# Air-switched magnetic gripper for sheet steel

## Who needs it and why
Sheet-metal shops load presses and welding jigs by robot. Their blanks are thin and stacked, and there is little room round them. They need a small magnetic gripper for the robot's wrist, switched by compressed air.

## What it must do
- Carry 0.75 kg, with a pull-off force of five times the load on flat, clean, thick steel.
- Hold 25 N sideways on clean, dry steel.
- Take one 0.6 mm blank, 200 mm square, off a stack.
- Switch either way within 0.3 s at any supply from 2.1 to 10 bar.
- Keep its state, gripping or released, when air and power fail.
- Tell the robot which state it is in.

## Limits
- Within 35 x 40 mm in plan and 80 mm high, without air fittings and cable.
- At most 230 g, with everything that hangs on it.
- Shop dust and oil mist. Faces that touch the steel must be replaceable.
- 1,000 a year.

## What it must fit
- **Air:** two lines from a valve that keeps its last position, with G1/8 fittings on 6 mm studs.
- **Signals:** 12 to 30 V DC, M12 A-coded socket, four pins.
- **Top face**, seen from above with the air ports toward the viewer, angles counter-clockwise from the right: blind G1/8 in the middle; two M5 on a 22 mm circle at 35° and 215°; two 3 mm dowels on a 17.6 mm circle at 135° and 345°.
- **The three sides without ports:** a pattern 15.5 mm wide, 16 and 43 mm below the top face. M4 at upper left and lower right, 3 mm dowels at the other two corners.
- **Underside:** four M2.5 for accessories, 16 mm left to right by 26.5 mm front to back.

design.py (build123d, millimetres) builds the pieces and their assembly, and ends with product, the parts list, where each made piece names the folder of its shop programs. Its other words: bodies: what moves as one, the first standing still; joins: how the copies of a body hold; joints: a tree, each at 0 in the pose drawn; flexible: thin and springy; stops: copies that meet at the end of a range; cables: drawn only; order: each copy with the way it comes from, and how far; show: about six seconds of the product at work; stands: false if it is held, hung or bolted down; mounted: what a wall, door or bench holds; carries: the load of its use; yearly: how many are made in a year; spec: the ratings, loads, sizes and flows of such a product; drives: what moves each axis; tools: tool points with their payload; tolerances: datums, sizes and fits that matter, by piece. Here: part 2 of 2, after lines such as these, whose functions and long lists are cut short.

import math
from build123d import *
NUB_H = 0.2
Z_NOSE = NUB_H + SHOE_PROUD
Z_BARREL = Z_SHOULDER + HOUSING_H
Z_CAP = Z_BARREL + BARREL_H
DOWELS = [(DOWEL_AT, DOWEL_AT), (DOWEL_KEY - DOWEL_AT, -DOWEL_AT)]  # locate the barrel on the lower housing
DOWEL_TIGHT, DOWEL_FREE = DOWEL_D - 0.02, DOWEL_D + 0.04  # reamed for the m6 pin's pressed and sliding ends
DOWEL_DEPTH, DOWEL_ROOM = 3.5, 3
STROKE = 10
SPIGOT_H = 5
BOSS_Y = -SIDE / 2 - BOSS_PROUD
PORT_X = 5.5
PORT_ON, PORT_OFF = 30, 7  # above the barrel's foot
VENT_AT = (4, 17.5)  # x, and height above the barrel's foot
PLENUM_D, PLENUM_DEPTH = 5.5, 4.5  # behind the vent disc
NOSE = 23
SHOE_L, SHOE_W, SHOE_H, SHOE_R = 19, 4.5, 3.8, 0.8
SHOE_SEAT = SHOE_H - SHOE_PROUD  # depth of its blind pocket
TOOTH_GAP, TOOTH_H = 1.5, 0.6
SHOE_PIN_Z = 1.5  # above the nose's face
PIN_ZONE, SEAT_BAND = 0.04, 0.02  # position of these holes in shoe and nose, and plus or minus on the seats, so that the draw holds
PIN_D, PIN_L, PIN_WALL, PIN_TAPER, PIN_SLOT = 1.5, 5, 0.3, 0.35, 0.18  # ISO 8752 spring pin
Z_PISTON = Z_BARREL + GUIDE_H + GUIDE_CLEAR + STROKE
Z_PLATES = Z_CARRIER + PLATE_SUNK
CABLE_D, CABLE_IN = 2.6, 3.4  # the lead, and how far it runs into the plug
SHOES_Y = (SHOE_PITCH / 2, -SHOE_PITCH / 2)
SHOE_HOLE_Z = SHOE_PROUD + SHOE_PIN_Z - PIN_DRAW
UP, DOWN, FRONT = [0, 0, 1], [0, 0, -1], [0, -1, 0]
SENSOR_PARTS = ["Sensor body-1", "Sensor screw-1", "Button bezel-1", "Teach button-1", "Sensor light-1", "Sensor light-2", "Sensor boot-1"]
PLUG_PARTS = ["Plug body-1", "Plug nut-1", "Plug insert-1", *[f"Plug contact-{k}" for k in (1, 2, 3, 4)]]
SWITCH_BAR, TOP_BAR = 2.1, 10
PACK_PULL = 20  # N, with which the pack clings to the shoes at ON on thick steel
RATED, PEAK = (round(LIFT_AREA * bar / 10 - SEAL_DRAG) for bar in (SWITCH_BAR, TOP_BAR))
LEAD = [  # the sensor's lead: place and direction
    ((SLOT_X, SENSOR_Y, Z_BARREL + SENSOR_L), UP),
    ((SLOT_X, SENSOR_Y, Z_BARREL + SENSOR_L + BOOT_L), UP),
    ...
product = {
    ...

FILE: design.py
    "tolerances": {
        "Pole shoe": {
            "datums": [[0, 0, SHOE_H], [0, -SHOE_W / 2, SHOE_H / 2], [SHOE_L / 2, 0, SHOE_H - TOOTH_H]],
            "features": [{"at": [0, 0, SHOE_HOLE_Z], "d": PIN_D, "position": PIN_ZONE}],
        },
        "Lower housing": {
            "datums": [[0, NOSE / 2, Z_BARREL - Z_NOSE], *[[x + DOWEL_TIGHT / 2, y, Z_BARREL - Z_NOSE - DOWEL_DEPTH / 2] for x, y in DOWELS]],
            "features": [
                *[{"at": [k * (NOSE + SHOE_L) / 4, y, SHOE_PIN_Z], "d": PIN_D, "position": PIN_ZONE} for k in (1, -1) for y in SHOES_Y],
                *[{"at": [0, y, SHOE_SEAT], "place": SEAT_BAND} for y in SHOES_Y],
            ],
        },
    },
    "joints": [{"name": "magnet", "type": "slide", "on": "frame", "moves": "slide", "at": [0, 0, Z_PISTON], "axis": DOWN, "range": [0, STROKE]}],
    "stops": [
        {"joint": "magnet", "at": 0, "between": ["Piston-1", "Bumper-1"]},
        {"joint": "magnet", "at": STROKE, "between": ["Magnet carrier-1", "Lower housing-1"]},
    ],
    # Without air the pack's own pull keeps it ON, and the ring magnet on the latch washer keeps it OFF.
    # The forces are those that lift the pack, less the seals' drag; the throttles set the speed.
    "drives": [{"joint": "magnet", "by": ["Barrel-1", "Piston-1"], "rated": RATED, "peak": PEAK, "speed": 200}],
    "tools": [{"on": "Pole shoe-1", "at": [0, 0, NUB_H], "payload_kg": 0.75}],
    # Air: 2.1 to 10 bar from the robot's two-solenoid 5/2 valve; upper G1/8 port ON, lower port OFF.
    # Supply: one rail, 12 to 30 V DC at 15 mA and 100 mA an output, from the robot's I/O through the M12 plug.
    # Sensor, by its four-core lead: pin 1 brown plus, pin 3 blue 0 V, pin 4 black ON, pin 2 white OFF.
    # The tool has no motor, brake or stop button; the robot's stop must leave the OFF port unfed.
    "cables": [{"d": CABLE_D, "finish": "#38383a rubber", "through": [["frame", list(at), list(way)] for at, way in LEAD]}],
    "order": [
        {"put": ["Barrel-1"]},
        {"put": ["Vent disc-1", "Ball plug-1"], "from": FRONT, "travel": 6},
        {"put": ["Dowel-3"], "from": UP, "travel": 8},
        {"group": "guide", "steps": [
            {"put": ["Stem guide-1"]},
            {"put": ["Stem seal-1"], "from": UP, "travel": 12},
            {"put": ["Stem bush-1"], "from": UP, "travel": 10},  # on an 8 m5 mandrel, which leaves its bore H7
            {"put": ["End seal-1"], "from": UP, "travel": 12},
        ]},
        {"group": "piston", "steps": [
            {"put": ["Piston-1"]},
            {"put": ["Piston seal-1", "Stem seal-2"], "from": DOWN, "travel": 8},
            {"put": ["Wear band-1"], "from": UP, "travel": 10},
        ]},
        {"group": "pack", "steps": [
            {"put": ["Block magnet-1"]},
            {"put": ["Pole plate-1"], "from": [0, 1, 0], "travel": 8},
            {"put": ["Pole plate-2"], "from": FRONT, "travel": 8},
        ]},
        {"group": "cartridge", "steps": [
            {"put": ["Magnet carrier-1"]},
            {"put": ["@pack"], "from": DOWN, "travel": 10},
            {"put": ["Spring pin-5"], "from": [0, 1, 0], "travel": 8},
            {"put": ["Spring pin-6"], "from": FRONT, "travel": 8},
            {"put": ["@guide"], "from": UP, "travel": 32},
            {"put": ["@piston"], "from": UP, "travel": 8},
            {"put": ["Piston screw-1"], "from": UP, "travel": 16},
            {"put": ["Ring magnet-1"], "from": UP, "travel": 6},
        ]},
        {"put": ["@cartridge"], "from": DOWN, "travel": 40},
        {"group": "foot", "steps": [
            {"put": ["Lower housing-1"]},
            {"put": ["Pole shoe-1", "Pole shoe-2"], "from": DOWN, "travel": 8},
            {"put": ["Spring pin-1", "Spring pin-2"], "from": [1, 0, 0], "travel": 10},
            {"put": ["Spring pin-3", "Spring pin-4"], "from": [-1, 0, 0], "travel": 10},
            {"put": ["Dowel-1", "Dowel-2"], "from": UP, "travel": 8},
        ]},
        {"put": ["@foot"], "from": DOWN, "travel": 16},
        {"group": "head", "steps": [
            {"put": ["Top cap-1"]},
            {"put": ["Latch washer-1"], "from": DOWN, "travel": 5},
            {"put": ["Bumper-1"], "from": DOWN, "travel": 5},
            {"put": ["End seal-2"], "from": DOWN, "travel": 8},
        ]},
        {"put": ["@head"], "from": UP, "travel": 12},
        {"put": ["Tie screw-1", "Tie screw-2"], "from": UP, "travel": 56},
        {"put": ["Friction pad-1"], "from": DOWN, "travel": 10},
        {"put": SENSOR_PARTS, "from": UP, "travel": 52},
        {"put": ["Cable label-1"], "from": UP, "travel": 10},
        {"put": PLUG_PARTS, "from": UP, "travel": 20},
    ],
    "show": [
        {"move": {"magnet": STROKE}, "seconds": 1},
        {"light": True, "seconds": 1.5},
        {"move": {"magnet": 0}, "seconds": 1},
        {"move": {"magnet": STROKE}, "seconds": 0.3},
        {"light": True, "seconds": 1.5},
        {"move": {"magnet": 0}, "seconds": 0.3},
    ],
    "carries": [{"on": ["Pole shoe-1", "Pole shoe-2"], "newtons": 39}],
    "stands": False,  # it hangs from the robot's wrist by its cap
    "mounted": ["Top cap-1"],
    "spec": {
        "grams": 205,
        "volts": 24,
        "mates": [["Barrel-1", "G1/8"], ["Top cap-1", "G1/8"], ["Top cap-1", "M5"], ["Barrel-1", "M4"], ["Lower housing-1", "M2.5"]],
        "loads": [{"in": "Barrel-1", "bar": TOP_BAR}, {"on": "Pole shoe-1", "newtons": 25, "way": [0, 1, 0], "at": [0, SHOES_Y[0], NUB_H]}],
        "work": [{"drive": "magnet", "by": "fluid", "out": "magnet", "travel": STROKE, "newtons": PACK_PULL, "rated": RATED}],
        "flows": [
            {"of": "air", "bar": TOP_BAR, "in": [PORT_X, BOSS_Y + 1, Z_BARREL + PORT_ON], "out": [0, 0, Z_CAP - SPIGOT_H + 0.5], "bore": 0.8},
            {"of": "air", "bar": TOP_BAR, "in": [PORT_X, BOSS_Y + 1, Z_BARREL + PORT_OFF], "out": [0, 7, Z_PISTON - STROKE / 2], "bore": 0.8},
            {"of": "air", "bar": 0, "in": [VENT_AT[0], BOSS_Y + PLENUM_DEPTH - 1, Z_BARREL + VENT_AT[1]], "out": [0, 0, Z_PLATES - STROKE / 2], "bore": 0.5},
        ],
    },
}
